**Kick-off: tracked pool cleaning robot**

Owners of private pools want the floor and walls cleaned without standing there with a pole. We will build a corded, tracked robot that drives under water, collects dirt in its own filter and is lifted out by a handle. Plan for 20,000 a year.

**What it must do**
- Clean floors and climb vertical walls to the water line. Drive at 12 m/min or more on the floor, and get over steps and drain covers.
- Cover the pool in shifting lanes. The owner sets the shift without tools, in at least five steps.
- Draw at least 13 m³/h with a loaded filter, and hold at least 2 litres of debris. The owner empties the filter without tools.

**Limits**
- With the handle folded, at any setting, it fits a shelf space of 500 × 500 × 300 mm high.
- No more than 9 kg dry, without cable.
- From above, a 12 mm test probe must not reach moving blades.

**Loads**
- 125 N on the handle when it is hauled out.
- 75 N sideways on the handle, either way, when it is dragged over the pool's edge.
- 50 N of wet debris on the filter's closure as the robot leaves the water.

**Environment**
- Chlorinated water of 5 to 35 °C, 4 m deep, IP68. It also lies in the sun beside the pool.

**What it connects to**
- Our poolside supply box, whose switch and timer stop the robot. It delivers 24 V DC at the robot through an 18 m floating two-core cable, 9 mm in diameter. Running power is limited to 110 W.

Processes and suppliers are open. Please bring a layout, the load path from handle to body, and an honest list of what still needs testing.

# The design

**What the brief comes down to**

On a wall the robot has only its pump's reaction to press it on, so it must weigh almost nothing under water. Out of the water it weighs 7.7 × 9.81 = 76 N, and the handle takes 125 N. The sideways 75 N is worse, because it acts at the end of the handle's arms. At 4 m the water presses with 1000 × 9.81 × 4 = 39 kPa.

**Decisions**

1. **One drive motor, reversing.** Two motors could steer. But a sealed drive unit is 196 mm long and 74 mm across its rim. Two end to end need 392 mm in a chassis 282 mm wide inside; side by side they take 148 of its 178 mm and leave no room for a filter. A second motor at 1.1 A would also bring the power to about 134 W. One motor drives both rollers, and the handle shifts the lanes.

2. **Pump upright in the middle, filter round it.** The propeller blows up through the roof, so its reaction presses the robot on the floor or wall. The felt bag forms two loops, one on each side of the motors. They hold about 2 × 5,170 mm² × 271 mm = 2.8 litres. A top-opening basket would compete with the outlet and the handle for the roof. The bag therefore leaves through a bottom lid, and the owner has to turn the robot over.

3. **Run on foam, climb steps on tracks.** PVA foam sleeves, 84 mm in diameter, carry the robot. The tracks turn with the rollers but at a radius of 28.25 mm against 42 mm, so they move at 0.67 of the sleeves' speed and would scrub on a flat floor. The lower guides hold them clear: 26.5 − 15 − 2.5 − 5.5 = 3.5 mm. They bite only on steps and drain covers.

4. **Drive train.** The gearmotor gives 1.5 N m at 90 rpm. XL belts at 19:30 turn the rollers at 57 rpm, which is 15 m/min. Drag at that speed is about ½ × 1000 × 0.11 m² × 0.25² = 3.4 N. The motor can give 1.5 × 30/19 / 0.042 = 56 N at the sleeves, so grip is the limit. Each belt pulls 1.5 / 0.01536 / 2 = 49 N. Eccentric acetal bushes with 1 mm throw tension the belts, so no idlers are needed.

5. **Propeller and intakes.** Three blades of 76 mm diameter and 32 mm pitch sit directly on the pump's shaft. At 2,800 rpm they would move 23.5 m³/h without slip; I estimate 15 m³/h with a loaded bag. That gives 15 / 3600 / 2 / (0.018 × 0.12) = 0.96 m/s in each intake. The torque is estimated at up to 0.22 N m, all that the motor is rated for.

6. **Weight under water.** Two closed-cell foam floats bring it to an estimated 3.4 N once flooded. They are 182 mm long; 168 mm would leave it 1.5 N heavier, which is what steel adds to the handle's sliders. They lie low and toward the drive unit, to keep the robot level and on the wall. Vents in the dome, roller tubes and handle sockets let trapped air out.

7. **The handle as rudder.** A foam-filled tube floats upright and tilts the robot at the water line when it is locked askew. Each arm's pivot slides 108 mm in seven notches. Fully askew, the tube stands at atan(108/374) = 16.1° and the distance between the swivels grows by 15.3 mm. A rigid handle would jam, so each end has a cross joint and one socket telescopes 15.5 mm.

8. **The pivot is the critical section.** A sideways pull away from the telescoping socket goes into one arm alone: 75 × 0.1765 = 13.2 N m. The pivot pin, 10.9 mm thick at the arm with a 5.5 mm hole, then sees about 112 MPa. Glass-filled PBT breaks at about 130 MPa, and a pin that snaps can drop the robot on someone's feet. So the pin and its 60 mm shoe, which runs between a rail and the dome's ribbed cheek, are one stainless steel casting: 316 yields at about 200 MPa, and 200 / 112 = 1.8. The steel lock screw inside helps, but I don't count on it. The arm's ASA hub holds the pin over 25 mm. Its mouth takes 6 × 13,200 / 25² = 127 N per mm, which is 22 MPa in its two 2.9 mm walls; a 15.5 mm hub would see 34 MPa there and about 47 at its root, and ASA yields at about 45. The hub's root sees about 29 MPa, without counting the ribs. From the shoe the load runs through rail and dome, and down six screws to the chassis. With the handle up, cheek and rail each take at least 13,200 / 29 = 455 N; their walls are still to be worked out for it. Before release the handle must pass the 75 N sideways test.

9. **Two sealed units.** The drive can also holds the control board. Each shaft leaves through a twin-lip 8 × 19 × 7 seal, and O-rings close the cans. The pump's can is stainless steel, to pass heat to the water. An aluminium bridge leads the gearmotor's heat to its housing's wet wall.

10. **Materials.** ASA for the outer shells, for the sun; ABS for chassis, frames and lid; PP-GF30 for housings, propeller and handle rails; acetal for running parts. Chlorine slowly attacks acetal, so bushes and guides can be replaced.

**How each family is made**

- Shells, frames, wheels, housings: injection moulded, which 20,000 a year justifies. Walls are mostly 2.5 to 3 mm with 0.6° draft. Bearing seats are bored afterwards.
- Roller tubes, float tube, foam sleeves, heat bridge: sawn from stock or extrusion.
- Pump can: drawn from sheet.
- Handle sliders: investment cast in stainless steel; the pin is then turned and drilled.
- Flaps, felt and motor guard: die cut; the guard is then bent hot.
- Tracks: pressed and cured in EPDM.
- Bag supports: bent stainless rod.
- Bought: motors, 608 bearings, seals, belts, axle pins, sealed connectors, screws.

**Cable and leads**

The 9 mm cable passes a bend-relief grommet and a two-half clamp that squeezes it to 7.8 mm, so a pull ends at the chassis. It plugs into the drive cover. Your box's switch and timer stop both motors by cutting the 24 V. A 6 mm lead runs from there to the pump.

**Assembly and service**

1. Build pump, drive unit, rollers, handle and dome as groups. Each shaft seal goes on after its shaft, over a cone.
2. Fit drain flaps, pump and drive unit to the chassis. Plug and clamp the cables, then fit the motor guard.
3. Fit the far frame, rollers, slack belts and drive pulley, then the near frame. Turn the bushes until the belts are taut, lock them, and stretch the tracks on.
4. Add floats, side panels and grommet. Six screws hold top panel and dome to the chassis.
5. Push the lid in from below; its latches click home.

To empty the bag, the owner pulls two latches together and draws the lid out. The bag's elastic collar peels off for washing.

**Check against the brief**

| Target | Verdict |
|---|---|
| 12 m/min on the floor | To be tested: 15 m/min at rated motor speed, but the sleeves must grip with a coefficient of 3.4 / (3.4 + 5.0) = 0.40, or 0.49 once the trim floats grow, and more to tow the cable |
| Steps and drain covers | To be tested |
| Climb walls | To be tested, see below |
| Five lane settings | Met: seven notches, freed by a push-button on each arm; how far each shifts the lane is to be tested |
| 13 m³/h, loaded | To be tested; estimate 15, or 14 with the pump slowed to save power |
| 2 litres of debris | Met: about 2.8 |
| Emptied without tools | Met: two finger latches and a peel-off collar |
| 500 × 500 × 300 mm | Met: 445 × 440 × 270 with the handle folded and slid to its end; set askew, it rests on the dome at about 275 |
| 9 kg | Met by estimate: 7.7 kg; to be weighed |
| 12 mm probe | Met: the grille's openings are 11 mm at most |
| 125 N haul | To be tested; even with one arm taking it all, the pin sees 125 × 28.3 / 128 = 28 MPa at the shoe |
| 75 N sideways | To be tested first: one-sided, the steel pin has 200 / 112 = 1.8 in hand by estimate, and the arm's hub 45 / 29 = 1.55; the walls of cheek and rail are still to be worked out |
| 50 N on the closure | Met: with all of it in one loop of the bag, each latch takes (50 + 50 × 63.6 / 90) / 2 = 43 N on 28 × 2 mm, 0.8 MPa; with it all at one end of the loop, one latch sees up to 1.5 MPa |
| 4 m, IP68, 5 to 35 °C, chlorine and sun | To be tested |
| 24 V, 110 W | To be tested: (3.4 + 1.1) × 24 = 108 W for the motors by estimate, and about 110 W with the control board, with nothing in hand; the firmware, still to come, must run the pump about 5% slower, which saves some 12 W and leaves about 14 m³/h, but a tenth less jet |

Wall climbing is the weak spot. With a loaded bag the jet presses with an estimated 5.5 N, or 5.0 N with the pump slowed, so holding 3.4 N needs a friction coefficient of 3.4 / 5.0 = 0.68. Full speed adds 3.4 N of drag and would need 1.36. I expect the sleeves to slip and the climb to slow as the bag fills. So the trim floats must grow, once the weight under water is measured: 14 mm more length takes off about 1.5 N, and holding then needs 1.9 / 5.0 = 0.38.

design.py (build123d, millimetres) builds the pieces and their assembly, and ends with product, the parts list, where each made piece names the folder of its shop programs. Its other words: bodies: what moves as one, the first standing still; joins: how the copies of a body hold; joints: a tree, each at 0 in the pose drawn; after: joints that move first; holds_by: the pair that keeps a setting, or hand, or load; lifted: off the floor for this move; stops: copies that meet at the end of a range; loops: pins that close a linkage; couples: gears, screws, belts and cables; rolls: how it runs on the floor; springs: their two ends; cables: drawn only; order: each copy with the way it comes from, and how far; show: about six seconds of the product at work; comes_out: pulls right out; along: threaded on before the wire is fixed; in_place: wound, tied or threaded where it sits; limbs: a latch, tab or flap that bends as part of its piece; carries: the load of its use; yearly: how many are made in a year; spec: the ratings, loads, sizes and flows of such a product; drives: what moves each axis. Part 1 of 3:

FILE: design.py
"""Corded, tracked pool cleaner: one drive motor, one pump, a filter bag behind a bottom lid, and a floating handle."""

import functools
import math

from build123d import *


# Travel is along x, the pump stands on the z axis, and side pieces are drawn on the +y side.
DRAFT, SHUT_OFF, WALL, SKIN, SEAM = 0.6, 5, 3, 2.5, 0.3
WALL_R, SKIN_R, ROOT_R = 1.5, 1.2, 0.7  # inside corners between walls, and at the roots of ribs and bosses
PILOT, CLEAR, BOSS = 3.4, 4.6, 8.6  # for the 4.2 thread-forming screw
SMALL_PILOT, SMALL_CLEAR, SMALL_BOSS = 2.8, 3.9, 7  # for the 3.5 screw

# Body: a vault of full arches, cut by the flanks, with a sunk band over its middle
VAULT_FOOT, VAULT_HALF, VAULT_TOP, VAULT_FULLNESS = 28, 180, 266.5, 2.21
VAULT_TAPER, VAULT_DROP, VAULT_SHOULDER, VAULT_SPAN = 0.022, 52, 4.8, 200
FLANK = [(200, 26), (204.5, 80), (187, 178)]
CHEEK = [(168.5, 186), (160.5, 275)]
CORNER_R, CREASE_R, LEDGE_R, CHEEK_R = 5, 3, 6, 8
BAND_HALF, BAND_TOP, BAND_BEVEL = 173.5, 259.5, 1.2
BAND_KNEE, BAND_ABOVE, BAND_BELOW = (84, 130), 0.235, 0.335
SEAM_LINE = [(78, 87), (92, 133), (220, 185)]
WING_EDGE, WING_LEG, PANEL_FOOT = 75, 186, 32
PANEL_SCREWS, PANEL_SEAT = [(x, 91) for x in (-26, 26)], 196
PANEL_PEGS = [(x, 58) for x in (-100, 100)]
GUARD = [(116, PANEL_FOOT), (157, PANEL_FOOT), (173.5, 52), (173.5, 66), (157, 66)]
GUARD_BACK, GUARD_TONGUE, GUARD_PEGS = 195.4, 2.4, [(119, 43), (144, 65)]

# Top panel and fins
TOP_Z, TOP_HALF, TOP_FLAT, TOP_RISE = 250, 58.5, 56, 0.6
WELL_Z, WELL_ARC = 241, ((TOP_HALF + 0.2, 85), 104)
TOP_ARC = ((TOP_HALF, 62.6), 84)
TOP_SKIRT = WELL_Z + WALL_R  # the panel stands on its ring and bosses, and its skirt clears the radius in the well
GRILLE_R, GRILLE_RING, GRILLE_KINK, GRILLE_SWEEP, GRILLE_DEPTH, VANES = 39.5, 27.5, 19.5, -25, 5.5, 12
TOP_SCREW_R, TOP_SCREWS = 46, 6
FIN_TOP, FIN_R, FIN_CENTRE, FIN_LEAN = 269.5, 100.5, 7, 14
FIN_LIFT = 2  # the inner edge stands higher above the panel toward its corners, and keeps a land there
FIN_END = [(59, 62.8, 255), (85.5, 71, 241), (74, 75, 268)]
FIN_SCREWS, FIN_NOTCH, FIN_WINDOW = [(x, 91) for x in (-30, 30)], (10, 92, 259), (8, 87, 91.5)
VENT_HALF, VENT_Y, VENT_TOP = 6, (98, 112), 260  # under each fin, at the highest place of the dome's inside

# Handle
PIVOT_Z, HANDLE_REACH, HANDLE_DROOP = 204, 176.5, 3
NOTCH_PITCH, NOTCHES, SLOT_W = 18, 7, 11.6
HANDLE_TRAVEL = NOTCH_PITCH * (NOTCHES - 1) / 2
ARM = [(0, 0, 23), (169.5, 0, 28)]
ARM_INNER = [(-30, 190.5), (0, 190.5), (78, 198.5), (136, 188.5), (153, 182), (205, 182)]
ARM_OUTER = [(-30, 205), (78, 217), (205, 194)]
ARM_PANEL = [(30, 0, 11), (169.5, 0, 15)]
ARM_CROWN, ARM_HUB, ARM_HUB_D, ARM_CUP, ARM_RIB = 3, 172, 17.5, 200, 1.6
BUTTON_D, BUTTON_SEAT, BUTTON_TRAVEL = 24, 215, 3
BUTTON_SKIRT, BUTTON_STEM = ARM_CUP + BUTTON_TRAVEL + 0.5, ARM_CUP + BUTTON_TRAVEL + 1
SWIVEL_Y, SWIVEL_ANGLE, TELESCOPE = 187, 16.2, 15.5  # a cross joint at each socket allows the full diagonal at any swing
TRUNNION_D, TRUNNION_L, EYE_R, LUG_IN, LUG_OUT, CHEEK_OUT = 11, 16, 8.8, 2.8, 7.2, 13.6
SOCKET_R, SOCKET_MOUTH, SOCKET_START, SOCKET_END, HOOD_END = 31.8, 107, 112, 181.3, 195
SOCKET_VENT_D, SOCKET_VENT_X = 6, 24  # behind the arm, at the top of the socket when the handle floats: it lets the air out
HOOD = [(-13, 169), (-5, 177), (1, 186), (8, HOOD_END), (17, HOOD_END), (30, 169)]
TUBE_D, TUBE_WALL, TUBE_HALF, TUBE_PIN_Y, TUBE_PIN_D, SWIVEL_PIN_D = 46, 2, 165, 139, 4, 5
RAIL_IN, RAIL_CATCH, RAIL_WEB, RAIL_OUT, RAIL_LOW, RAIL_TOP, RAIL_TAB = 151, 153, 155, 161.4, 185, 220, 4
SHOE_HALF, SHOE_LOW, SHOE_TOP, SHOE_PLAY, PIVOT_D, SPIGOT_D = 30, -16, 13, 0.25, 11.1, 8
RAIL_SCREWS, RAIL_RIBS, CHEEK_RIBS = [(x, 144) for x in (-58, 58)], (191, 211), [k * NOTCH_PITCH for k in range(-2, 3)]
GUSSET_ANGLE = 50  # the ribs behind each cheek run out under the roof, short of the vent

# Rollers and tracks
ROLLER_X, ROLLER_R, FOAM_HALF, CORE_D, CORE_WALL = 141, 42, 106, 66, 3
SLEEVE_BORE = CORE_D - 4  # it is stretched on by 6%
FLANGE_Y, FLANGE_R, DISC_R, DRUM_R = 148, 35, 36.5, 27
TRACK_Y, TRACK_W, TRACK_T, LUG_H, LUG_W, LUGS = 164.5, 25, 2.5, 5.5, 16, 30
TRACK_STRETCH = 1.1  # the track is drawn unstretched, this far inside its run; its cogs drive it without that tension
COGS, SPROCKET_TEETH, COG_H, COG_W, PULLEY_BORE = 60, 14, 2.5, 3.4, 12.2
PULLEY_W, LAND_W, TRACK_PLAY, STACK_SCREW_R, FLOOD_R, PLUG_END = 24, 4, 0.5, 18, 15, 126
BLEED_D, BLEED_Y, BLEEDS = 6, 110, 3  # they let the air out of the roller tube
AXLE_D, AXLE_L, AXLE_END = 12, 60, 194.5
BUSH_D, BUSH_THROW, BUSH_R, BUSH_T, BUSH_NOTCHES, BUSH_LOCK = 18, 1, 16, 2, 18, 30  # an eccentric: it moves the axle 1 mm each way
SPOOL_R = 15
SPOOLS = [(-28, 26.5), (28, 26.5), (0, 107)]  # the lower two keep the track 3.5 off a flat floor
PILLARS = SPOOLS + [(x, 61.5) for x in (-76, 76)]
PILLAR_D, PILLAR_SEAT, FRAME_Y, FRAME_RIM = 14.6, 159, 185, 193

# Belts: XL, 5.08 pitch, 162XL037. Each takes 49 N at the rated torque
XL_PITCH, XL_LINE, XL_TOOTH, BELT_T, BELT_W, BELT_TEETH = 5.08, 0.254, 1.27, 2.3, 9.5, 81
DRIVE_TEETH, ROLLER_TEETH, DRIVE_Z = 19, 30, 67.2
ROW, PULLEY_FLANGE_R, PULLEY_WEB, DRIVE_PIN_D, DRIVE_PIN_L = (PULLEY_W + LAND_W) / 4, 17.5, 1.4, 3, 22

RIM_Z, CHASSIS_X, CHASSIS_Y, CHASSIS_R, SHOULDER_Z, RIDGE_X, ROOF_Z = 12, 92, 144, 8, 172, 52, 214
DRAINS, DRAIN_PEG_Z, DRAIN_PEG_X = [(x, 34) for x in (-70, 70)], 48, 7
FLOAT_HALF, FLOAT_LOW, FLOAT_TOP = 91, 90, 188  # flooded, the robot weighs about 3 N under water; the floats lie low, so that it stays on a wall
FLOAT_Y, FLOAT_PEG_X, FLOAT_PEG_Y = -20, 62, 70  # the floats lie toward the drive unit, and level the robot
FLOAT_PEGS = [(x, FLOAT_Y + y) for x in (-FLOAT_PEG_X, FLOAT_PEG_X) for y in (-FLOAT_PEG_Y, FLOAT_PEG_Y)]
FLOAT = [(RIDGE_X, SHOULDER_Z), (CHASSIS_X - 1.4, SHOULDER_Z), (CHASSIS_X + 0.6, FLOAT_LOW), (164, FLOAT_LOW), (158.5, 120), (148.5, 150), (137.5, SHOULDER_Z), (127, FLOAT_TOP), (RIDGE_X, FLOAT_TOP)]
CABLE_D, LEAD_D, CABLE_AT, CABLE_HOLE = 9, 6, (20, 148), 20  # the cable's plug passes the holes
CLAMP_FACE, CLAMP_L, CLAMP_HALF, CLAMP_BITE, CLAMP_FOOT, CLAMP_SCREW = 157, 16, 14.5, 0.6, 16, (10.5, 9.5)
SCREEN_X, SCREEN_T, SCREEN_R, SCREEN_LOW, SCREEN_HALF, SCREEN_FLANGE = 39, 2, 18, 27, 135, 68
SCREEN_HOLE, SCREEN_PITCH, SCREEN_COLUMNS = 9, 15, 17
LID_LOW, LID_TOP, LID_RIM, LID_INSET, RIM_INSET = 8, 10.5, 24.5, 1.5, 5.7
COLLAR_T, COLLAR_GRIP, COLLAR_TOP, COLLAR_LIP, COLLAR_LIP_HALF = 2.5, 0.5, 32, 3, 125
FELT, BAG_X, BAG_R, BAG_HALF, BAG_TOP = 2, 63.6, 22, 135.6, 160
INTAKE_X, INTAKE_Y, INTAKE_W, INTAKE_L, INTAKE_TOP, INTAKE_PEG_X = 60, 32, 18, 120, 25, 43  # at 45 degrees a flap leaves 19 mm to the bag
INTAKE_PEGS = [INTAKE_Y + k * 45 for k in (-1, 0, 1)]
DRAIN_FLAP_T, INTAKE_FLAP_T, FLAP_HOLE, FLAP_PEG = 1, 1.5, 3, 3.2
HOOP_Y, HOOP_D, HOOP_R = 112, 4, 14
LATCH_HALF, LATCH_LOW, LATCH_TOP, LATCH_BACK, LATCH_TIP, LATCH_POSTS, LATCH_TRAVEL = 14, 16.2, 20, 66, CHASSIS_Y + 0.5, (74, 131), 4.5
LATCH_LEAD, LATCH_LAND, LATCH_ANGLE, RIM_RAMP = 0.5, 1.2, 60, (3, 4)
WELL_HALF, WELL_Y, WELL_ROOF, SCOOP_L = 10.5, (97, 122), 22, 7  # a finger goes up the well and hooks over the scoop
LATCH_SPRING, LATCH_SPRING_Z = (LATCH_POSTS[0] + SMALL_BOSS / 2, 92), (LATCH_LOW + LATCH_TOP) / 2

SHAFT_D, SEAL_D, SEAL_W, BEARING_D, BEARING_W = 8, 19, 7, 22, 7  # 608 bearings, 8 x 19 x 7 shaft seals
END_D, END_FLAT, END_CONE = 7, 2.7, 1.5  # both shafts end smaller than the seals' lips, and a cone leads into them
NOSE_Y, NOSE_D, HOUSING_END, HOUSING_MOUTH, HOUSING_BORE, MOUNT_R, COVER_SCREW_R = 146, 27, 134, -46, 33, 26, 41
DRIVE_BEARING_Y, GEARMOTOR_FACE, GEARMOTOR_D, GEARMOTOR_END, MOTOR_R, MOTOR_SPIGOT = 129.5, 117, 42, 16, 20.5, 25
BRIDGE_Y, BRIDGE_L, BRIDGE_R, BRIDGE_T, BRIDGE_FINS, BRIDGE_GAP = 47, 54, 31.6, 2, 6, 8
BOARD_Y, BOARD_D, BOARD_T, BOARD_SCREW_R, BOARD_SCREW_ANGLES = -16, 62, 1.6, 25.5, (90, 215, 325)
CABLE_PORT_X, LEAD_PORT_X, PORT_Z, PORT_BARREL, PORT_PLUG = -12, 13, 10, 12, 35
GLAND_SEAL, GLAND_SEAL_T = 1.2, 1.5  # squeezed, and free
DRIVE_SEAT_D, PUMP_SEAT_D, WAVE_T = 21.96, 21.99, 0.8  # bored; the pump's upper bearing floats on a wave washer
PLUG_PITCH, SUPPLY_PITCH, PLUG_HIGH, MOTOR_PLUG_Z = 3.96, 5, 16.5, 13  # JST VH and XT30, mated
CAN_LOW, CAN_TOP, CAN_R, CAN_T, CAN_BEND, POST_R, CAP_HALF, CAP_T = 106, 180, 32, 0.8, 3, 47.5, 41, 3.5
PUMP_BEARINGS, PUMP_SEAL_Z, PUMP_GLAND_Z, STATOR_TOP = (108, 181), 191, 189.5, 170
PROP_R, PROP_LOW, PROP_TOP, PROP_PITCH, BLADES, BLADE_ARC, BLADE_T, BLADE_EDGE, HUB_R = 38, 214, 232, 32, 3, 96, 2.7, 1, 7.1


# ---------------------------------------------------------------- features

def lean(length, angle=DRAFT):
    return length * math.tan(math.radians(angle))


def polar(r, angle):
    return r * math.cos(math.radians(angle)), r * math.sin(math.radians(angle))


def around(r, count, start=0):
    return [polar(r, start + k * 360 / count) for k in range(count)]


def spot(axis, at, u, v):
    """The point u, v of the plane across that axis: y, z for "x"; x, z for "y"; x, y for "z"."""
    return Vector({"x": (at, u, v), "y": (u, at, v), "z": (u, v, at)}[axis])


def tangents(circles):
    """For circles listed anticlockwise: each with the angles at which a band round them arrives and leaves."""
    leave = [math.degrees(math.atan2(b[1] - a[1], b[0] - a[0]) - math.acos((a[2] - b[2]) / math.dist(a[:2], b[:2]))) for a, b in zip(circles, circles[1:] + circles[:1])]
    return [(c, leave[k - 1], leave[k - 1] + (leave[k] - leave[k - 1]) % 360) for k, c in enumerate(circles)]


def outline(axis, at, shape, inset=0):
    """A closed sketch, moved in by inset: a polygon of (u, v), or a band round circles (u, v, r)."""
    if len(shape[0]) == 3:
        arcs = [[spot(axis, at, u + polar(r - inset, t)[0], v + polar(r - inset, t)[1]) for t in (a, (a + b) / 2, b)] for (u, v, r), a, b in tangents(shape)]
        return Wire([e for p, q in zip(arcs, arcs[1:] + arcs[:1]) for e in (Edge.make_three_point_arc(*p), Edge.make_line(p[2], q[0]))])
    corners = [Vector(p) for p in shape]
    hand = math.copysign(1, sum(a.cross(b).Z for a, b in zip(corners, corners[1:] + corners[:1])))
    inward = [Vector(0, 0, hand).cross(b - a).normalized() for a, b in zip(corners, corners[1:] + corners[:1])]
    moved = [p + (inward[k - 1] + inward[k]) * (inset / (1 + inward[k - 1].dot(inward[k]))) for k, p in enumerate(corners)]
    return Wire.make_polygon([spot(axis, at, p.X, p.Y) for p in moved])


def oblong(u0, u1, v0, v1, r=0):
    corners = [(u0 + r, v0 + r), (u1 - r, v0 + r), (u1 - r, v1 - r), (u0 + r, v1 - r)]
    return [(*c, r) for c in corners] if r else corners


def slot(u0, u1, v, width):
    return [(u0, v, width / 2), (u1, v, width / 2)]


def pad(axis, shape, start, end, draft=DRAFT, inset=0):
    """The sketch extruded along the axis from start to end, narrowing by its draft."""
    if not draft:
        return Solid.extrude(Face(outline(axis, start, shape, inset)), spot(axis, end - start, 0, 0))
    return Solid.make_loft([outline(axis, start, shape, inset), outline(axis, end, shape, inset + lean(abs(end - start), draft))], ruled=True)


def boss(axis, at, start, end, d, draft=DRAFT):
    """A round boss or core pin, d across at its start, narrowing by its draft."""
    base, length = Plane(spot(axis, start, *at), z_dir=spot(axis, end - start, 0, 0)), abs(end - start)
    return Solid.make_cone(d / 2, d / 2 - lean(length, draft), length, base) if draft else Solid.make_cylinder(d / 2, length, base)


def turned(axis, profile, at=(0, 0)):
    """The profile of (radius, place along the axis), revolved."""
    face = Face(Wire.make_polygon([spot(axis, h, at[0] + r, at[1]) for r, h in profile]))
    return Solid.revolve(face, 360, Axis(spot(axis, 0, *at), spot(axis, 1, 0, 0)))


def pilot(axis, at, start, end, d=PILOT):
    """A cored hole for a thread-forming screw."""
    return boss(axis, at, start, end, d, 0.55)


def seat(axis, start, end, d, at=(0, 0), taper=0.07):
    """A seat with a lead-in at its start. A moulded one narrows toward its floor."""
    way = math.copysign(0.6, end - start)
    return turned(axis, [(0, start), (d / 2 + 0.4, start), (d / 2, start + way), (d / 2 - taper, end), (0, end)], at)


def d_section(start, end, play=0, draft=0):
    """The flatted end of the pump's shaft, or a hole for it that widens by its draft."""
    return boss("z", (0, 0), start, end, END_D + play, -draft) - pad("z", oblong(END_FLAT + play / 2, END_D, -END_D, END_D), start, end, draft)


def shaft_end(start, shoulder, end):
    """The profile of a motor's shaft: the seal's land, the cone, and the chamfered end."""
    return [(SHAFT_D / 2, start), (SHAFT_D / 2, shoulder - END_CONE), (END_D / 2, shoulder), (END_D / 2, end - 0.4), (END_D / 2 - 0.4, end), (0, end)]


def beyond(point, normal, size=600):
    """All that lies on that side of a plane."""
    return Plane(point, z_dir=normal) * Solid.make_box(size, size, size, Plane((-size / 2, -size / 2, 0)))


def cut(tools):
    add(tools, mode=Mode.SUBTRACT)


def keep(tool):
    add(tool, mode=Mode.INTERSECT)


def sharp_edges(part, hollow=True):
    """The sharp edges at which two faces meet in a hollow, or else in a ridge."""
    sides = {}
    for face in part.faces():
        for edge in face.edges():
            sides.setdefault(edge, []).append((face.normal_at(edge @ 0.5), edge % 0.5))
    bend = {edge: pair[0][0].cross(pair[1][0]).dot(pair[0][1]) for edge, pair in sides.items() if len(pair) == 2}
    return ShapeList(edge for edge, sine in bend.items() if (-sine if hollow else sine) > 0.4)


def both_sides(half):
    """A y-z profile from its +y half."""
    return half + [(-y, z) for y, z in reversed(half)]


TURN = Rot(0, 0, 180)
SIDES = (Pos(), TURN)


# ---------------------------------------------------------------- body skin

def arch(half, top, angle):
    c, s = polar(1, angle)
    r = (abs(c) ** VAULT_FULLNESS + abs(s) ** VAULT_FULLNESS) ** (-1 / VAULT_FULLNESS)
    return half * r * c, VAULT_FOOT + (top - VAULT_FOOT) * r * s


@functools.cache
def vault(inset=0):
    def crown(y):
        return VAULT_TOP - VAULT_DROP * (abs(y) / VAULT_SPAN) ** VAULT_SHOULDER

    sections = []
    for y in range(-210, 211, 30):
        half, top = VAULT_HALF - VAULT_TAPER * math.hypot(y, 40) - inset, crown(y) - inset * math.hypot(1, crown(y + 0.5) - crown(y - 0.5))
        points = [spot("y", y, *arch(half, top, t)) for t in range(0, 181, 15)]
        sections.append(Wire([Edge.make_spline(points, parameters=list(range(len(points)))), Edge.make_line(points[-1], points[0])]))
    return Solid.make_loft(sections)


def flanks(inset=0):
    """The bowed sides, the ledges and the cheeks that the handle runs in."""
    low, wide, high = [(y - inset, z) for y, z in FLANK]
    high = (high[0] + 0.25 * inset, high[1] - 0.8 * inset)
    foot, top = [(y - inset, z - 0.7 * inset) for y, z in CHEEK]
    edges = []
    for side in (1, -1):
        p = [Vector(-200, side * y, z) for y, z in (low, wide, high, foot, top)]
        edges += [Edge.make_three_point_arc(*p[:3]), Edge.make_line(p[2], p[3]), Edge.make_line(p[3], p[4])]
    edges += [Edge.make_line((-200, -y, z), (-200, y, z)) for y, z in (low, top)]
    section = Face(Wire(edges))
    for (_, z), r in ((high, LEDGE_R - inset), (foot, CHEEK_R + inset)):
        section = section.fillet_2d(r, [v for v in section.vertices() if abs(v.Z - z) < 0.01])
    return Solid.extrude(section, (400, 0, 0))


@functools.cache
def hull(inset=0):
    """The body without its band."""
    return (vault(inset) & flanks(inset)).solid()


def band(inset=0):
    """What the sunk band leaves: its floor, and a bevel that rises to either side."""
    half, top, knee = BAND_HALF - inset, BAND_TOP - inset, 25.5

    def section(side, rise, y=None):
        def point(t):
            z = arch(BAND_HALF, BAND_TOP, t)[1] - BAND_KNEE[1]
            edge = BAND_KNEE[0] - (BAND_ABOVE * z if z > 0 else -BAND_BELOW * z) + BAND_BEVEL * rise + 0.35 * inset
            return spot("y", side * (y or edge), *arch(half + rise, top + rise, t))

        runs = [[point(a + (b - a) * k / n) for k in range(n + 1)] for a, b, n in ((0, knee, 3), (knee, 180 - knee, 10), (180 - knee, 180, 3))]
        return Wire([*(Edge.make_spline(r, parameters=list(range(len(r)))) for r in runs), Edge.make_line(runs[2][-1], runs[0][0])])

    return Solid.make_loft([section(-1, 12, 215), section(-1, 12), section(-1, 0), section(1, 0), section(1, 12), section(1, 12, 215)], ruled=True)


@functools.cache
def dome_body(inset=0):
    with BuildPart() as body:
        add(hull(inset))
        fillet([e for e in body.edges() if e.center().Z > 230 and abs(e.center().Y) > 150 and e.length > 200], max(CREASE_R - inset, WALL_R))
        keep(band(inset))
    return body.part


def band_creases(part, hollow):
    return [e for e in sharp_edges(part, hollow) if abs(e.center().Y) < BAND_KNEE[0] and e.center().Z > 2 * VAULT_FOOT]


def above_seam(inset=0):
    return pad("x", both_sides(SEAM_LINE + [(SEAM_LINE[-1][0], 300)]), -200, 200, 0, inset)


def barrel(arc, start, end, draft, inset=0):
    """The plan of the top panel and its well: two straight ends and two arcs."""
    (x, y), crest = arc

    def sketch(z, d):
        p = [Vector(s * (x - d) * a, s * (b - d * (1 if a == 0 else 0.5)), z) for s in (1, -1) for a, b in ((1, y), (0, crest), (-1, y))]
        return Wire([Edge.make_three_point_arc(*p[:3]), Edge.make_line(p[2], p[3]), Edge.make_three_point_arc(*p[3:]), Edge.make_line(p[5], p[0])])

    return Solid.make_loft([sketch(start, inset), sketch(end, inset + lean(abs(end - start), draft))], ruled=True)


def handle_slot(start, end):
    return pad("y", slot(-HANDLE_TRAVEL, HANDLE_TRAVEL, PIVOT_Z, SLOT_W), start, end, -DRAFT)


def dome_well(wall=0):
    well = barrel(WELL_ARC, WELL_Z - wall, 280, -DRAFT, -wall)
    return well.fillet(WALL_R + wall, well.edges().group_by(Axis.Z)[0])


def dome_vent():
    """The air under the dome leaves through it into the fin, and through the fin's window."""
    return pad("z", oblong(-VENT_HALF, VENT_HALF, *VENT_Y), WELL_Z - WALL - 1, VENT_TOP, 5)


@functools.cache
def make_dome():
    under_gussets = beyond((0, RAIL_IN, RAIL_TOP + 0.3), (0, -lean(1, GUSSET_ANGLE), -1), 200)
    with BuildPart() as room:
        add(dome_body(WALL))
        cut(dome_well(WALL))
        well_rim = [e for e in sharp_edges(room.part, hollow=False) if e.center().Z > WELL_Z and abs(e.center().X) < TOP_HALF + 2 * WALL]
        fillet(well_rim + [e for e in band_creases(room.part, hollow=False) if e.center().Z < WELL_Z - WALL], 1)
        with Locations(*SIDES):
            cut([boss("z", at, RAIL_TOP, 260, BOSS, -DRAFT) for at in RAIL_SCREWS])
            cut([pad("z", oblong(x - 0.8, x + 0.8, y, 170), RAIL_TOP, 260, -DRAFT) for x, y in RAIL_SCREWS])
            cut([pad("z", oblong(x - 0.8, x + 0.8, VENT_Y[1], 170), RAIL_TOP + 0.3, VAULT_TOP, -DRAFT) - under_gussets for x in CHEEK_RIBS])
        fillet([e for e in sharp_edges(room.part, hollow=False) if e.center().Z > RAIL_TOP + 1 and abs(e.center().Y) > VENT_Y[1]], ROOT_R)
    with BuildPart() as dome:
        add(dome_body())
        fillet(band_creases(dome.part, hollow=True), WALL_R)
        keep(above_seam())
        cut(room.part)
        cut(dome_well())
        with Locations(*SIDES):
            cut([handle_slot(RAIL_OUT, 175), dome_vent()])
            cut([pilot("z", at, RAIL_TOP, RAIL_TOP + 23.5) for at in RAIL_SCREWS])
            cut([boss("z", at, WELL_Z - WALL, WELL_Z, CLEAR, 0) for at in FIN_SCREWS])
        cut(boss("z", (0, 0), WELL_Z - WALL, WELL_Z, 2 * GRILLE_R, 0))
        cut([boss("z", at, WELL_Z - WALL, WELL_Z, CLEAR, 0) for at in around(TOP_SCREW_R, TOP_SCREWS)])
    return dome.part


def top_body(inset=0):
    low, far = WELL_Z - 5, 100
    face = both_sides([(far, low), (far, TOP_Z + (far - TOP_FLAT) * TOP_RISE), (TOP_FLAT, TOP_Z)])
    return barrel(TOP_ARC, WELL_Z, 280, DRAFT, inset) & pad("x", face, -80, 80, 0, inset)


def screw_wells():
    return [boss("z", at, TOP_Z, WELL_Z + SKIN, 8.6, 1) for at in around(TOP_SCREW_R, TOP_SCREWS)]


@functools.cache
def make_top_panel():
    low, half = TOP_Z - GRILLE_DEPTH, 0.95
    kink, end = Vector(GRILLE_KINK, 0), Vector(polar(GRILLE_R + 1, GRILLE_SWEEP))
    across = Vector(0, 0, 1).cross(end - kink).normalized()
    mitre = (across + Vector(0, 1)) / (1 + across.Y)
    vane = [tuple(p)[:2] for p in (Vector(2, half), kink + mitre * half, end + across * half, end - across * half, kink - mitre * half, Vector(2, -half))]
    with BuildPart() as panel:
        add(top_body())
        cut([top_body(SKIN), beyond((0, 0, TOP_SKIRT), (0, 0, -1))])
        fillet([e for e in sharp_edges(panel.part) if abs(e.center().X) > TOP_HALF - WALL or abs(e.center().Y) > TOP_FLAT + WALL], ROOT_R)
        add(boss("z", (0, 0), TOP_Z - 1, WELL_Z, 2 * (GRILLE_R + SKIN)))
        add([boss("z", at, TOP_Z - 1, WELL_Z, 12.4) for at in around(TOP_SCREW_R, TOP_SCREWS)])
        fillet([e for e in sharp_edges(panel.part) if (e @ 0.5 - Vector(0, 0, TOP_Z)).length < TOP_FLAT - 2], SKIN_R)
        cut(turned("z", [(0, WELL_Z), (GRILLE_R + 0.1, WELL_Z), (GRILLE_R, low), (GRILLE_R + lean(GRILLE_DEPTH, 1), TOP_Z), (0, TOP_Z)]))
        cut(screw_wells())
        cut([boss("z", at, WELL_Z, TOP_Z, CLEAR, 0) for at in around(TOP_SCREW_R, TOP_SCREWS)])
        add(boss("z", (0, 0), low, TOP_Z, 8, 1))
        with Locations(*SIDES):
            add(pad("z", oblong(-11, 11, TOP_FLAT + 5, 90), TOP_Z, 280, 0) & (Pos(0, 0, 0.4) * top_body()) - top_body(1))
        add(turned("z", [(GRILLE_RING - 1, low), (GRILLE_RING + 1, low), (GRILLE_RING + 0.85, TOP_Z), (GRILLE_RING - 0.85, TOP_Z)]))
        with PolarLocations(0, VANES, 7):
            add(pad("z", vane, low, TOP_Z, 1))
        cut(boss("z", (0, 0), low, TOP_Z - 2, 4))
    return panel.part


def fin_body(inset=0):
    (x, y), crest = TOP_ARC
    inner_r, low = (x * x + (crest - y) ** 2) / (2 * (crest - y)), WELL_Z - 10
    a, b, c = map(Vector, FIN_END)
    facet = (b - a).cross(c - a).normalized()
    sky = []  # the top runs from the edge of the top panel up to the ridge
    for angle in range(-60, 61, 15):
        ridge = Vector(0, FIN_CENTRE, FIN_TOP - inset) + Vector(polar(FIN_R, 90 + angle))
        edge = Vector(0, crest - inner_r) + Vector(polar(inner_r, 90 + 0.85 * angle))
        edge += Vector(0, 0, TOP_Z + (edge.Y - TOP_FLAT) * TOP_RISE + 1.5 + FIN_LIFT * (angle / 45) ** 2 - inset * (1 + abs(angle) / 200))
        p, q = edge + (edge - ridge) * 0.3, ridge + (ridge - edge) * 0.3
        sky.append(Wire.make_polygon([p, q, (q.X, q.Y, 290), (p.X, p.Y, 290)]))
    with BuildPart() as body:
        add(boss("z", (0, FIN_CENTRE), FIN_TOP + 2, low, 2 * (FIN_R - lean(2, FIN_LEAN) - inset), -FIN_LEAN))
        cut(boss("z", (0, crest - inner_r), low, FIN_TOP + 2, 2 * (inner_r + inset - 0.2), -0.7))
        keep(pad("z", oblong(-95, 95, y - 2, 130), low, 280, 0))
        cut(Solid.make_loft(sky))
        for side in (1, -1):
            corner = a - facet * inset
            cut(beyond((side * corner.X, corner.Y, corner.Z), (side * facet.X, facet.Y, facet.Z)))
    return body.part


def fin_notch(inset=0):
    half, back, floor = FIN_NOTCH
    return pad("z", oblong(-half, half, 70, back), floor + inset, FIN_TOP + 1, -5, inset)


def fin_window():
    half, front, back = FIN_WINDOW
    return pad("z", oblong(-half, half, front, back), FIN_NOTCH[2], FIN_NOTCH[2] - 2.1, 5)


@functools.cache
def make_fin():
    with BuildPart() as fin:
        add(fin_body())
        cut(fin_body(SKIN))
        fillet([e for e in sharp_edges(fin.part) if e.center().Z > WELL_Z], 1)
        cut(vault(-0.1))
        add(pad("z", oblong(-FIN_NOTCH[0] - 3, FIN_NOTCH[0] + 3, 80, FIN_NOTCH[1] + 3), FIN_TOP, FIN_NOTCH[2] - 2, 3) & fin_body(0.3))
        cut([fin_notch(), fin_window()])
        add([boss("z", at, FIN_TOP - 3, WELL_Z, BOSS) for at in FIN_SCREWS])
        cut([pilot("z", at, WELL_Z, FIN_TOP - 4) for at in FIN_SCREWS])
    return fin.part


def flank_y(z):
    """Where the bowed side stands at that height."""
    arc = Edge.make_three_point_arc(*[(0, y, h) for y, h in FLANK])
    return arc.arc_center.Y + math.sqrt(arc.radius ** 2 - (z - arc.arc_center.Z) ** 2)


GUARD_STUDS = [(side * x, z) for side in (1, -1) for x, z in GUARD_PEGS]


def panel_wells():
    return [boss("y", at, PANEL_SEAT + SKIN, 210, 7, -DRAFT) for at in PANEL_SCREWS]


def panel_body(inset=0):
    with BuildPart() as body:
        add(hull(inset))
        keep(pad("x", oblong(SEAM_LINE[0][0] - 10, 220, PANEL_FOOT - 1, FLANK[2][1] - 3), -200, 200, 0))
        fillet([e for e in body.edges() if e.center().Y > 180 and e.bounding_box().size.Z > 100], CORNER_R - inset)
    return body.part


@functools.cache
def make_side_panel():
    (y0, z0), knee, end = SEAM_LINE
    with BuildPart() as panel:
        add(panel_body())
        keep(pad("x", [(y0, z0), knee, end, (end[0], PANEL_FOOT), (WING_LEG, PANEL_FOOT), (WING_LEG, WING_EDGE)], -200, 200, 0))
        cut(above_seam(-SEAM))
        cut(panel_body(SKIN))
        cut([pad("y", [(side * x, z - 5 * (z == PANEL_FOOT)) for x, z in [(GUARD[0][0] - 6, PANEL_FOOT), (190, PANEL_FOOT), (190, GUARD[3][1]), GUARD[4]]], 210, 180, -DRAFT, -0.1) for side in (1, -1)])
        add([boss("y", at, flank_y(at[1]) - 1, PANEL_SEAT, 11.4) for at in PANEL_SCREWS])
        cut(panel_wells())
        cut([boss("y", at, PANEL_SEAT, 210, SMALL_CLEAR, 0) for at in PANEL_SCREWS])
        add([boss("y", at, flank_y(at[1]) - 1.5, FRAME_RIM - 2, BOSS) for at in PANEL_PEGS])
        cut([boss("y", at, FRAME_RIM - 2, flank_y(at[1]) - SKIN, 4.6) for at in PANEL_PEGS])
        for at in GUARD_STUDS:  # each takes a push-on clip behind the tongue of a corner guard
            add([boss("y", at, flank_y(at[1]) - 1.5, GUARD_BACK + GUARD_TONGUE, 5), boss("y", at, GUARD_BACK + GUARD_TONGUE, GUARD_BACK - 2, FLAP_PEG, 0)])
    return panel.part


@functools.cache
def make_cable_panel():
    with BuildPart() as panel:
        add(make_side_panel())
        cut(boss("y", CABLE_AT, 180, 210, CABLE_HOLE, 0))
    return panel.part


@functools.cache
def make_left_guard():
    toe, _, nose, brow, crest = GUARD
    proud = 1.4
    with BuildPart() as guard:
        add(pad("y", GUARD, GUARD_BACK, 210, 1.5))
        cut(pad("x", [(flank_y(z) + proud, z) for z in (PANEL_FOOT - 2, brow[1] + 2)] + [(215, brow[1] + 2), (215, PANEL_FOOT - 2)], 100, 190, 0))
        a, b, c = Vector(toe[0], flank_y(toe[1]) - 0.5, toe[1]), Vector(toe[0] + 11, flank_y(toe[1]) + proud, toe[1]), Vector(crest[0], flank_y(crest[1]) + proud, crest[1])
        cut(beyond(a, (c - a).cross(b - a), 200))
        cut(beyond((nose[0] - 2, flank_y(nose[1]) + proud, nose[1]), (1, 1, -0.1), 200))
        cut(pad("y", GUARD, GUARD_BACK, 199.5, 2, 4))
        add(pad("y", [(brow[0] - 3.5, brow[1]), brow, nose, (165, 41.7), (162.5, 43.8), (nose[0] - 3.5, 53)], GUARD_BACK, FRAME_Y + 1, 1.5))
        add(pad("y", [(toe[0] + 2, toe[1] + 1), (crest[0] + 1, crest[1] - 0.5), (145, 73), (110, 44)], GUARD_BACK, GUARD_BACK + GUARD_TONGUE, 0))
        cut([boss("y", at, GUARD_BACK, GUARD_BACK + 3, FLAP_PEG + 0.3, 0) for at in GUARD_PEGS])
    return guard.part


@functools.cache
def make_right_guard():
    with BuildPart() as guard:
        add(make_left_guard())
        mirror(about=Plane.YZ, mode=Mode.REPLACE)
    return guard.part


# ---------------------------------------------------------------- handle

def inboard_of_arm(shift=0):
    return pad("z", [(x, y + shift) for x, y in ARM_INNER] + [(ARM_INNER[-1][0], 150), (ARM_INNER[0][0], 150)], -40, 40, 0)


def arm_face(inset=0):
    """All that lies inboard of the arm's crowned outer face."""
    return Solid.make_loft([outline("x", x, [(170, -36), (y - ARM_CROWN - inset, -36), (y + ARM_CROWN - inset, -16), (y + ARM_CROWN - inset, 16), (y - ARM_CROWN - inset, 36), (170, 36)]) for x, y in ARM_OUTER], ruled=True)


def arm_body(inset=0):
    return pad("y", ARM, 180, 225, 1, inset) & arm_face(1.2 * inset)


def button_cup():
    return boss("y", (0, 0), ARM_CUP, 220, BUTTON_D + 0.7, -DRAFT)


def swivel_hole(x0, x1):
    return boss("x", (SWIVEL_Y, 0), x0, x1, SWIVEL_PIN_D + 0.25, 0)


def pivot_pin(start, end, play=0):
    """That length of the slider's pin, or of the arm's bore."""
    return boss("y", (0, 0), start, end, PIVOT_D + play - 2 * lean(start - RAIL_OUT))


def arm_cheeks():
    """Two cheeks carry the swivel pin, and open toward the socket so that its eyes can rock between them"""
    face, knee, low = EYE_R + 0.3, SWIVEL_Y + 1.6, ARM_INNER[-1][1]
    section = [(face - lean(210 - knee), 210), (face, knee), (face + lean(knee - low, SWIVEL_ANGLE + 1), low), (CHEEK_OUT - 0.2, low), (CHEEK_OUT + 0.1, 210)]
    return [pad("z", [(HANDLE_REACH + side * x, y) for x, y in section], -10, 10, 0) & pad("y", oblong(140, 210, -LUG_OUT, LUG_OUT), low, 210, -DRAFT) for side in (1, -1)]


@functools.cache
def make_handle_arm():
    rib, spread, floor = ARM_RIB / 2, LUG_OUT - ARM_RIB / 2, ARM_CUP - WALL
    with BuildPart() as room:
        add(arm_body(SKIN))
        fillet([e for e in sharp_edges(room.part, hollow=False) if e.center().Y > ARM_INNER[-1][1]], SKIN_R)
        cut(boss("y", (0, 0), floor, 220, BUTTON_D + 5.5, -DRAFT))
        cut([pad("y", oblong(4, HANDLE_REACH - CHEEK_OUT + 1, z - rib, z + rib), 180, 225, -DRAFT) - inboard_of_arm(3) for z in (-spread, spread)])
        fillet([e for e in sharp_edges(room.part, hollow=False) if e.center().Y > ARM_CUP], ROOT_R)
        cut([pad("y", oblong(u0, u1, v0, v1), ARM_INNER[0][1] + 1, 225, -DRAFT) for u0, u1, v0, v1 in ((-30, 0, -rib, rib), (-rib, rib, -30, 30))])
        cut([pad("y", oblong(HANDLE_REACH + CHEEK_OUT - 1, HANDLE_REACH + 24, z - rib, z + rib), 184, 210, -DRAFT) for z in (1 - spread, spread - 1)])
        cut(arm_cheeks())
    with BuildPart() as arm:
        add(arm_body())
        outer = [e for e in arm.edges() if e.center().Y > 190 and len([f for f in arm.faces() if e in f.edges() and abs(f.normal_at().Y) < 0.1]) == 1]
        fillet(outer, 2.2)
        add([boss("y", (x, side * (math.sqrt(ARM[1][2] ** 2 - max(x - ARM[1][0], 0) ** 2) - 0.8)), 180, 198, 2.8, 1) for x in (163, 167.5, 172, 176.5) for side in (1, -1)])
        cut(inboard_of_arm())
        cut(pad("y", ARM_PANEL, 195, 225, -1) - arm_face(0.8))
        cut(room.part)
        add(boss("y", (0, 0), ARM_CUP, ARM_HUB, ARM_HUB_D))
        cut(button_cup())
        cut(boss("y", (0, -BUTTON_D / 2), BUTTON_SEAT - 6, 220, 3, -1))  # a nick in the rim of the cup
        cut([pivot_pin(ARM_HUB, floor, 0.25), boss("y", (0, 0), ARM_HUB, ARM_HUB + 0.5, PIVOT_D + 0.8, 45), boss("y", (0, 0), floor, ARM_CUP, SPIGOT_D + 0.3, 0)])
        cut(swivel_hole(HANDLE_REACH - CHEEK_OUT - 2, 205))
    return arm.part


def socket_body(inset=0, draft=DRAFT):
    """The cup that takes the tube. Its end is a cone, so that the arm can tilt over it every way."""
    slope = SWIVEL_ANGLE + 1.5
    end = SOCKET_END - inset / math.cos(math.radians(slope))
    return boss("y", (0, 0), SOCKET_START, 200, 2 * (SOCKET_R - inset), draft) & turned("y", [(0, 100), (40, 100), (40, end - lean(40, slope)), (2, end - lean(2, slope)), (0, end - lean(2, slope))])


def trunnion_hole(start, end):
    return boss("z", (0, SWIVEL_Y), start, end, TRUNNION_D + 0.25, 0)


def pin_slit(start=-20, end=-40, draft=0):
    """The pin of the tube runs in it."""
    half = TUBE_PIN_D / 2 + 0.25
    return pad("x", [(SOCKET_START, -half - 0.3), (TUBE_PIN_Y + half - 0.15, -half), (TUBE_PIN_Y + half - 0.15, half), (SOCKET_START, half + 0.3)], start, end, draft)


@functools.cache
def make_right_socket():
    root = SOCKET_END - 5
    eye = pad("z", [(0, SWIVEL_Y, EYE_R), (0, root - 10, EYE_R + 0.3)], -10, 10, 0)
    with BuildPart() as hood:
        add(boss("y", (0, 0), 168, HOOD_END, 2 * (SOCKET_R - 0.7), 1.5))
        cut(boss("y", (0, 0), 166, 200, 2 * (SOCKET_R - 3.5), -1))
        keep(pad("z", HOOD, 5, 40, 0))
        fillet([e for e in sharp_edges(hood.part, hollow=False) if e.center().Y > SOCKET_END - 5], 0.5)
    with BuildPart() as socket:
        add([socket_body(), hood.part])
        add([eye & pad("y", oblong(-10, 10, side * (LUG_IN - 0.1), side * (LUG_OUT + 0.1)), root, 200) for side in (1, -1)])
        cut(socket_body(SKIN, 1))
        add([Rot(0, a, 0) * pad("y", oblong(TUBE_D / 2 + 0.2, SOCKET_R - 1.6, -1.1, 1.1), 180, 135) & socket_body(1) for a in (45, 135, 225, 315)])
        fillet([e for e in sharp_edges(socket.part) if socket_body(1).is_inside(e @ 0.5)], SKIN_R)
        cut([pin_slit(), trunnion_hole(-10, 10)])
        cut(boss("y", (SOCKET_VENT_X, 0), TUBE_HALF, SOCKET_END, SOCKET_VENT_D, 1))
    return socket.part


@functools.cache
def make_left_socket():
    with BuildPart() as socket:
        add(make_right_socket())
        mirror(about=Plane.XY, mode=Mode.REPLACE)
    return socket.part


@functools.cache
def make_trunnion():
    """It turns in the eyes of the socket, and the swivel pin crosses it"""
    r, half, floor = TRUNNION_D / 2, TRUNNION_L / 2, SWIVEL_PIN_D / 2 + 1.5
    end = [(r - 0.08, half - 0.6), (r - 0.7, half), (r - 2.4, half), (r - 2.6, floor), (0, floor)]
    with BuildPart() as trunnion:
        add(turned("z", [(r, 0)] + end + [(x, -z) for x, z in reversed(end)]))
        cut(boss("x", (0, 0), -TRUNNION_D, TRUNNION_D, SWIVEL_PIN_D, 0))
    return trunnion.part


@functools.cache
def make_socket_collar():
    """The socket's mouth is a piece of its own, so that both draw from their moulds"""
    bore, spigot = TUBE_D / 2 + 0.2, SOCKET_R - SKIN - 0.1
    with BuildPart() as collar:
        add(turned("y", [(bore, SOCKET_MOUTH), (SOCKET_R - 0.2, SOCKET_MOUTH), (SOCKET_R, SOCKET_START), (spigot, SOCKET_START), (spigot - 0.1, SOCKET_START + 6), (spigot - 1.6, SOCKET_START + 6),
                         (spigot - 1.8, SOCKET_MOUTH + 2.5), (bore + 1.8, SOCKET_MOUTH + 2.5), (bore + 1.6, SOCKET_START + 8), (bore + 0.15, SOCKET_START + 8)]))
        fillet(collar.edges().filter_by(GeomType.CIRCLE).group_by(Axis.Y)[0].sort_by(SortBy.RADIUS)[-1], 3.5)
    return collar.part


@functools.cache
def make_float_tube():
    with BuildPart() as tube:
        with BuildSketch(Plane.XZ):
            Circle(TUBE_D / 2)
            Circle(TUBE_D / 2 - TUBE_WALL, mode=Mode.SUBTRACT)
        extrude(amount=TUBE_HALF, both=True)
        cut([boss("x", (side * TUBE_PIN_Y, 0), -TUBE_D, TUBE_D, TUBE_PIN_D, 0) for side in (1, -1)])
    return tube.part


@functools.cache
def make_handle_float():
    with BuildPart() as core:
        with BuildSketch(Plane.XZ):
            Circle(TUBE_D / 2 - TUBE_WALL + 0.5)
        extrude(amount=TUBE_PIN_Y - TUBE_PIN_D, both=True)
    return core.part


@functools.cache
def make_button():
    r, skirt, stem, rise = BUTTON_D / 2, BUTTON_SKIRT, BUTTON_STEM, 5
    with BuildPart() as button:
        with BuildSketch():
            with BuildLine():
                Polyline((0, BUTTON_SEAT + rise), (0, BUTTON_SEAT + 2.3), (2.1, BUTTON_SEAT + 1), (2.1, BUTTON_SEAT - 0.5), (2.5, BUTTON_SEAT - 0.5), (2.5, stem), (4.8, stem), (5, BUTTON_SEAT),
                         (r - 3.2, BUTTON_SEAT), (r - 2.3, BUTTON_SEAT - 2), (r - 2, skirt), (r, skirt), (r - 0.2, BUTTON_SEAT - 1))
                TangentArc((0, BUTTON_SEAT + rise), (r - 0.2, BUTTON_SEAT - 1), tangent=(1, 0))
            make_face()
        revolve(axis=Axis.Y)
    return button.part


@functools.cache
def make_slider():
    """A long ribbed shoe, which runs between the rail and the dome's cheek, and the pin of the arm"""
    back, face, shoulder = RAIL_WEB + SHOE_PLAY, RAIL_WEB + SHOE_PLAY + 3.5, ARM_CUP - WALL
    plan = oblong(-SHOE_HALF, SHOE_HALF, SHOE_LOW, SHOE_TOP, 3)
    (y0, z0), (y1, z1) = CHEEK
    with BuildPart() as slider:
        add(pad("y", plan, back, y0))
        cut(pad("y", oblong(-SHOE_HALF, SHOE_HALF, SHOE_LOW, SHOE_TOP, SKIN + WALL_R), face, y0, -1, SKIN))
        add([pad("y", oblong(x - 1.2, x + 1.2, SHOE_LOW + 1, SHOE_TOP - 1), face, y0) for x in (-15, 0, 15)])
        add(pad("y", oblong(1 - SHOE_HALF, SHOE_HALF - 1, -1.2, 1.2), face, y0))
        add(pivot_pin(face, y0 + 1))
        fillet(sharp_edges(slider.part), 1)
        cut(beyond((0, y0 - WALL - SHOE_PLAY, z0 - 0.7 * WALL - PIVOT_Z), (0, z1 - z0, y0 - y1), 200))
        add([pivot_pin(face, shoulder), boss("y", (0, 0), shoulder, ARM_CUP + 1, SPIGOT_D)])
        chamfer([e for e in slider.edges().filter_by(GeomType.CIRCLE) if e.arc_center.Y >= shoulder - 0.1 and abs(e.radius - SPIGOT_D / 2) > 0.01], 0.3)
        cut(boss("y", (0, 0), ARM_CUP + 1, back, 5.5, 0))
    return slider.part


@functools.cache
def make_handle_rail():
    """Behind the slot: a channel for the slider, and notches for the head of the lock screw. Two ribs lean on the chassis"""
    end = HANDLE_TRAVEL + SHOE_HALF + 0.1
    with BuildPart() as rail:
        add(pad("y", oblong(-end - WALL, end + WALL, RAIL_LOW, RAIL_TOP, 2), RAIL_IN, RAIL_OUT))
        cut(pad("y", oblong(-end, end, PIVOT_Z + SHOE_LOW - SHOE_PLAY, PIVOT_Z + SHOE_TOP + SHOE_PLAY, 1), RAIL_WEB, RAIL_OUT, -DRAFT))
        cut(pad("y", slot(-HANDLE_TRAVEL, HANDLE_TRAVEL, PIVOT_Z, 5.6), RAIL_IN, RAIL_WEB, 1))
        cut([boss("y", (k * NOTCH_PITCH - HANDLE_TRAVEL, PIVOT_Z), RAIL_IN, RAIL_CATCH, 9, 1) for k in range(NOTCHES)])
        add([pad("y", oblong(-RIDGE_X + 4, RIDGE_X - 4, z - 1.25, z + 1.25), RAIL_IN, wall_y(z) + 0.3) for z in RAIL_RIBS])
        add([pad("y", oblong(x - 11, x + 11, RAIL_TOP - RAIL_TAB, RAIL_TOP), RAIL_IN, y - 6) for x, y in RAIL_SCREWS])
        cut([boss("z", at, RAIL_TOP - RAIL_TAB, RAIL_TOP + 1, CLEAR, 0) for at in RAIL_SCREWS])
    return rail.part


# ---------------------------------------------------------------- rollers, belts and tracks

def pitch_r(teeth):
    return teeth * XL_PITCH / (2 * math.pi)


def run_length(circles):
    return outline("z", 0, circles).length


def along(circles, distance):
    """The point of a band round the circles at that distance, and the angle of its outward normal."""
    wraps = tangents(circles)
    distance %= run_length(circles)
    for ((u, v, r), a, b), ((u2, v2, r2), _, _) in zip(wraps, wraps[1:] + wraps[:1]):
        arc = r * math.radians(b - a)
        if distance <= arc:
            angle = a + math.degrees(distance / r)
            return Vector(u, v) + Vector(polar(r, angle)), angle
        start, end = Vector(u, v) + Vector(polar(r, b)), Vector(u2, v2) + Vector(polar(r2, b))
        distance -= arc
        if distance <= (end - start).length:
            return start + (end - start).normalized() * distance, b
        distance -= (end - start).length


def tooth(point, angle, depth, tip, root):
    """A trapezoid on the pitch line, pointing inward."""
    out, side = Vector(polar(1, angle)), Vector(polar(1, angle + 90))
    return [tuple(point - out * d + side * w)[:2] for d, w in ((0, -root / 2), (depth, -tip / 2), (depth, tip / 2), (0, root / 2))]


def toothed(teeth, start, end):
    """A row of XL pulley teeth about the y axis, with a groove at the top."""
    r = pitch_r(teeth)
    grooves = [pad("y", tooth(Vector(polar(r, a)), a, XL_LINE + 1.55, 1.5, 3.2), start, end, -DRAFT) for a in (90 + k * 360 / teeth for k in range(teeth))]
    return boss("y", (0, 0), start, end, 2 * (r - XL_LINE)).cut(*grooves)


BELT_RUN = [(0, DRIVE_Z, pitch_r(DRIVE_TEETH)), (ROLLER_X, ROLLER_R, pitch_r(ROLLER_TEETH))]
BELT_STEP = run_length(BELT_RUN) / BELT_TEETH
BELT_START = math.radians(90 - tangents(BELT_RUN)[0][1] % 360) * pitch_r(DRIVE_TEETH)
ROLLER_PHASE = (90 - along(BELT_RUN, BELT_START + 45 * BELT_STEP)[1]) % (360 / ROLLER_TEETH)
TRACK_RUN = [(*SPOOLS[2], SPOOL_R), (-ROLLER_X, ROLLER_R, DRUM_R), (*SPOOLS[0], SPOOL_R), (*SPOOLS[1], SPOOL_R), (ROLLER_X, ROLLER_R, DRUM_R)]
TRACK_LINE = [(u, v, r + TRACK_T / 2) for u, v, r in TRACK_RUN]
TRACK_START = math.radians(90 - tangents(TRACK_LINE)[0][1] % 360) * TRACK_LINE[0][2]
COG_PLACES = [along(TRACK_LINE, TRACK_START + k * run_length(TRACK_LINE) / COGS) for k in range(COGS)]
SPROCKET_GAPS = [COG_PLACES[3 * COGS // 4][1] + k * 360 / SPROCKET_TEETH for k in range(SPROCKET_TEETH)]
PULLEY_IN, PULLEY_OUT = TRACK_Y - PULLEY_W / 2, TRACK_Y + PULLEY_W / 2
DRUM_CHEEK, DISC_CHEEK = [TRACK_Y + side * (TRACK_W / 2 + TRACK_PLAY) for side in (-1, 1)]
STACK_SCREWS, FLOOD_HOLES = around(STACK_SCREW_R, 3, 90), around(FLOOD_R, 3, 30)

@functools.cache
def make_belt():
    half = BELT_W / 2
    with BuildPart() as belt:
        add(pad("y", BELT_RUN, -half, half, 0, XL_LINE + XL_TOOTH - BELT_T))
        cut(pad("y", BELT_RUN, -half, half, 0, XL_LINE))
        add([pad("y", tooth(*along(BELT_RUN, BELT_START + k * BELT_STEP), XL_LINE + XL_TOOTH, 1.37, 2.7), -half, half, 0) for k in range(BELT_TEETH)])
    return belt.part


@functools.cache
def make_track():
    half, back = TRACK_W / 2, [(u, v, r + TRACK_T - TRACK_STRETCH) for u, v, r in TRACK_RUN]
    lug_r = (LUG_H ** 2 + LUG_W ** 2 / 4) / (2 * LUG_H)
    places = [(p - Vector(polar(TRACK_STRETCH, a)), a) for p, a in COG_PLACES]
    with BuildPart() as track:
        add(pad("y", back, -half, half, 0))
        add([boss("y", tuple(p + Vector(polar(TRACK_T / 2 + LUG_H - lug_r, a)))[:2], -half, half, 2 * lug_r, 0) for p, a in places[::COGS // LUGS]])
        cut(pad("y", back, -half, half, 0, TRACK_T))
        add([pad("y", tooth(p, a, TRACK_T / 2 + COG_H, 3.5, 6.5), -COG_W / 2, COG_W / 2, 0) for p, a in places])
    return track.part


BLEED_HOLES = [(side * BLEED_Y, 90 + side * 90 + k * 360 / BLEEDS) for side in (1, -1) for k in range(BLEEDS)]


@functools.cache
def make_roller_tube():
    with BuildPart() as tube:
        with BuildSketch(Plane.XZ):
            Circle(CORE_D / 2)
            Circle(CORE_D / 2 - CORE_WALL, mode=Mode.SUBTRACT)
        extrude(amount=FLANGE_Y, both=True)
        cut([Rot(0, -angle, 0) * boss("x", (y, 0), 0, CORE_D, BLEED_D, 0) for y, angle in BLEED_HOLES])
    return tube.part


@functools.cache
def make_foam_sleeve():
    with BuildPart() as sleeve:
        with BuildSketch(Plane.XZ):
            Circle(ROLLER_R)
            Circle(SLEEVE_BORE / 2, mode=Mode.SUBTRACT)
        extrude(amount=FOAM_HALF, both=True)
    return sleeve.part


@functools.cache
def make_drum():
    plug, start, floor, tip = CORE_D / 2 - CORE_WALL - 0.2, PLUG_END, PULLEY_IN - WALL, AXLE_END - AXLE_L
    with BuildPart() as drum:
        add(turned("y", [(0, PULLEY_IN), (DRUM_R, PULLEY_IN), (DRUM_R, DRUM_CHEEK), (FLANGE_R - 0.8, DRUM_CHEEK), (FLANGE_R, DRUM_CHEEK - 0.8), (FLANGE_R, FLANGE_Y), (plug, FLANGE_Y), (plug - 0.25, start + 1), (plug - 1, start),
                         (plug - 3.6, start), (plug - 3.9, FLANGE_Y), (DRUM_R - WALL, floor), (0, floor)]))
        add(boss("y", (0, 0), floor, tip, AXLE_D + 6))
        add([boss("y", at, floor, floor - 14, BOSS) for at in STACK_SCREWS])
        cut(turned("y", [(0, tip), (AXLE_D / 2, tip), (AXLE_D / 2, PULLEY_IN - 0.6), (AXLE_D / 2 + 0.5, PULLEY_IN), (0, PULLEY_IN)]))
        cut([pilot("y", at, PULLEY_IN, floor - 14) for at in STACK_SCREWS])
        cut([boss("y", at, floor, PULLEY_IN, 6, 0) for at in FLOOD_HOLES])  # the roller floods through these
    return drum.part


def cored(r0, r1, half, web=1):
    """The two ring-shaped pockets beside a wheel's web."""
    slope = lean(half - web, 1)
    return [turned("y", [(r0, s * half), (r1, s * half), (r1 - slope, s * web), (r0 + slope, s * web)]) for s in (1, -1)]


@functools.cache
def make_roller_pulley():
    half, land, rim = PULLEY_W / 2, LAND_W / 2, 20.2
    with BuildPart() as pulley:
        add([Rot(0, ROLLER_PHASE, 0) * toothed(ROLLER_TEETH, s * land, s * half) for s in (1, -1)])
        add(boss("y", (0, 0), -land, land, 2 * DRUM_R, 0))
        chamfer(pulley.edges().filter_by(GeomType.CIRCLE).group_by(SortBy.RADIUS)[-1], 0.6)
        cut([pad("y", tooth(Vector(polar(DRUM_R + TRACK_T / 2, a)), a, TRACK_T / 2 + COG_H + 0.2, 4.2, 7.7), -land, land, 0) for a in SPROCKET_GAPS])  # for the track's cogs
        cut(cored(AXLE_D / 2 + 2.6, rim, half))
        add([boss("y", at, 0, s * half, BOSS) for at in STACK_SCREWS for s in (1, -1)])
        fillet([e for e in sharp_edges(pulley.part) if math.hypot((e @ 0.5).X, (e @ 0.5).Z) < rim + 0.1], 1)
        cut([boss("y", at, 0, s * half, d, -DRAFT) for at, d in [((0, 0), PULLEY_BORE)] + [(at, CLEAR) for at in STACK_SCREWS] for s in (1, -1)])
        cut([boss("y", at, -half, half, 6, 0) for at in FLOOD_HOLES])
    return pulley.part


@functools.cache
def make_disc():
    floor, hub, bore = PULLEY_OUT + WALL, FRAME_Y - 2.2, AXLE_D / 2 + 0.08
    with BuildPart() as disc:
        add(turned("y", [(bore + 0.5, PULLEY_OUT), (DRUM_R, PULLEY_OUT), (DRUM_R, DISC_CHEEK), (DISC_R - 0.8, DISC_CHEEK), (DISC_R, DISC_CHEEK + 0.8), (DISC_R, DISC_CHEEK + 3), (DISC_R - 1, DISC_CHEEK + 4),
                         (DRUM_R - 1.8, DISC_CHEEK + 4), (DRUM_R - 2, floor), (AXLE_D / 2 + 3.4, floor), (AXLE_D / 2 + 3.2, hub), (bore, hub), (bore + 0.07, PULLEY_OUT + 0.6)]))
        cut([boss("y", at, PULLEY_OUT, floor, CLEAR, 0) for at in STACK_SCREWS])
        cut([boss("y", at, PULLEY_OUT, floor, 6, 0) for at in FLOOD_HOLES])
    return disc.part


@functools.cache
def make_bush():
    """It is turned until the belt is taut, and a screw in one of its notches locks it"""
    r, bore, start, face = BUSH_D / 2 - 0.06, AXLE_D / 2 + 0.1, FRAME_Y - 1.5, FRAME_RIM + BUSH_T
    with BuildPart() as bush:
        add(turned("y", [(0, start), (r - 0.6, start), (r - 0.08, start + 0.6), (r, FRAME_RIM), (BUSH_R, FRAME_RIM), (BUSH_R, face), (0, face)]))
        cut([boss("y", at, FRAME_RIM, face, SMALL_CLEAR, 0) for at in around(BUSH_R, BUSH_NOTCHES, BUSH_LOCK)])
        cut(turned("y", [(0, start), (bore + 0.5, start), (bore, start + 0.5), (bore + 0.1, face), (0, face)], (0, -BUSH_THROW)))
    return bush.part


@functools.cache
def make_spool():
    half, start, end = TRACK_W / 2 + TRACK_PLAY, CHASSIS_Y + 0.5 - TRACK_Y, FRAME_Y - 0.4 - TRACK_Y
    bore, groove = PILLAR_D / 2 + 0.15, COG_W / 2 + TRACK_PLAY
    with BuildPart() as spool:
        side = [(bore + 0.25, end), (bore + 2.2, end), (bore + 2.4, groove + 2.4), (SPOOL_R - 2.6, groove + 2.4), (SPOOL_R - 2.4, half), (SPOOL_R - 0.6, half), (SPOOL_R, half - 0.6), (SPOOL_R, groove + 0.2), (bore + 3, groove)]
        add(turned("y", [(bore, 0)] + side + [(r, max(-y, start)) for r, y in reversed(side)]))
    return spool.part
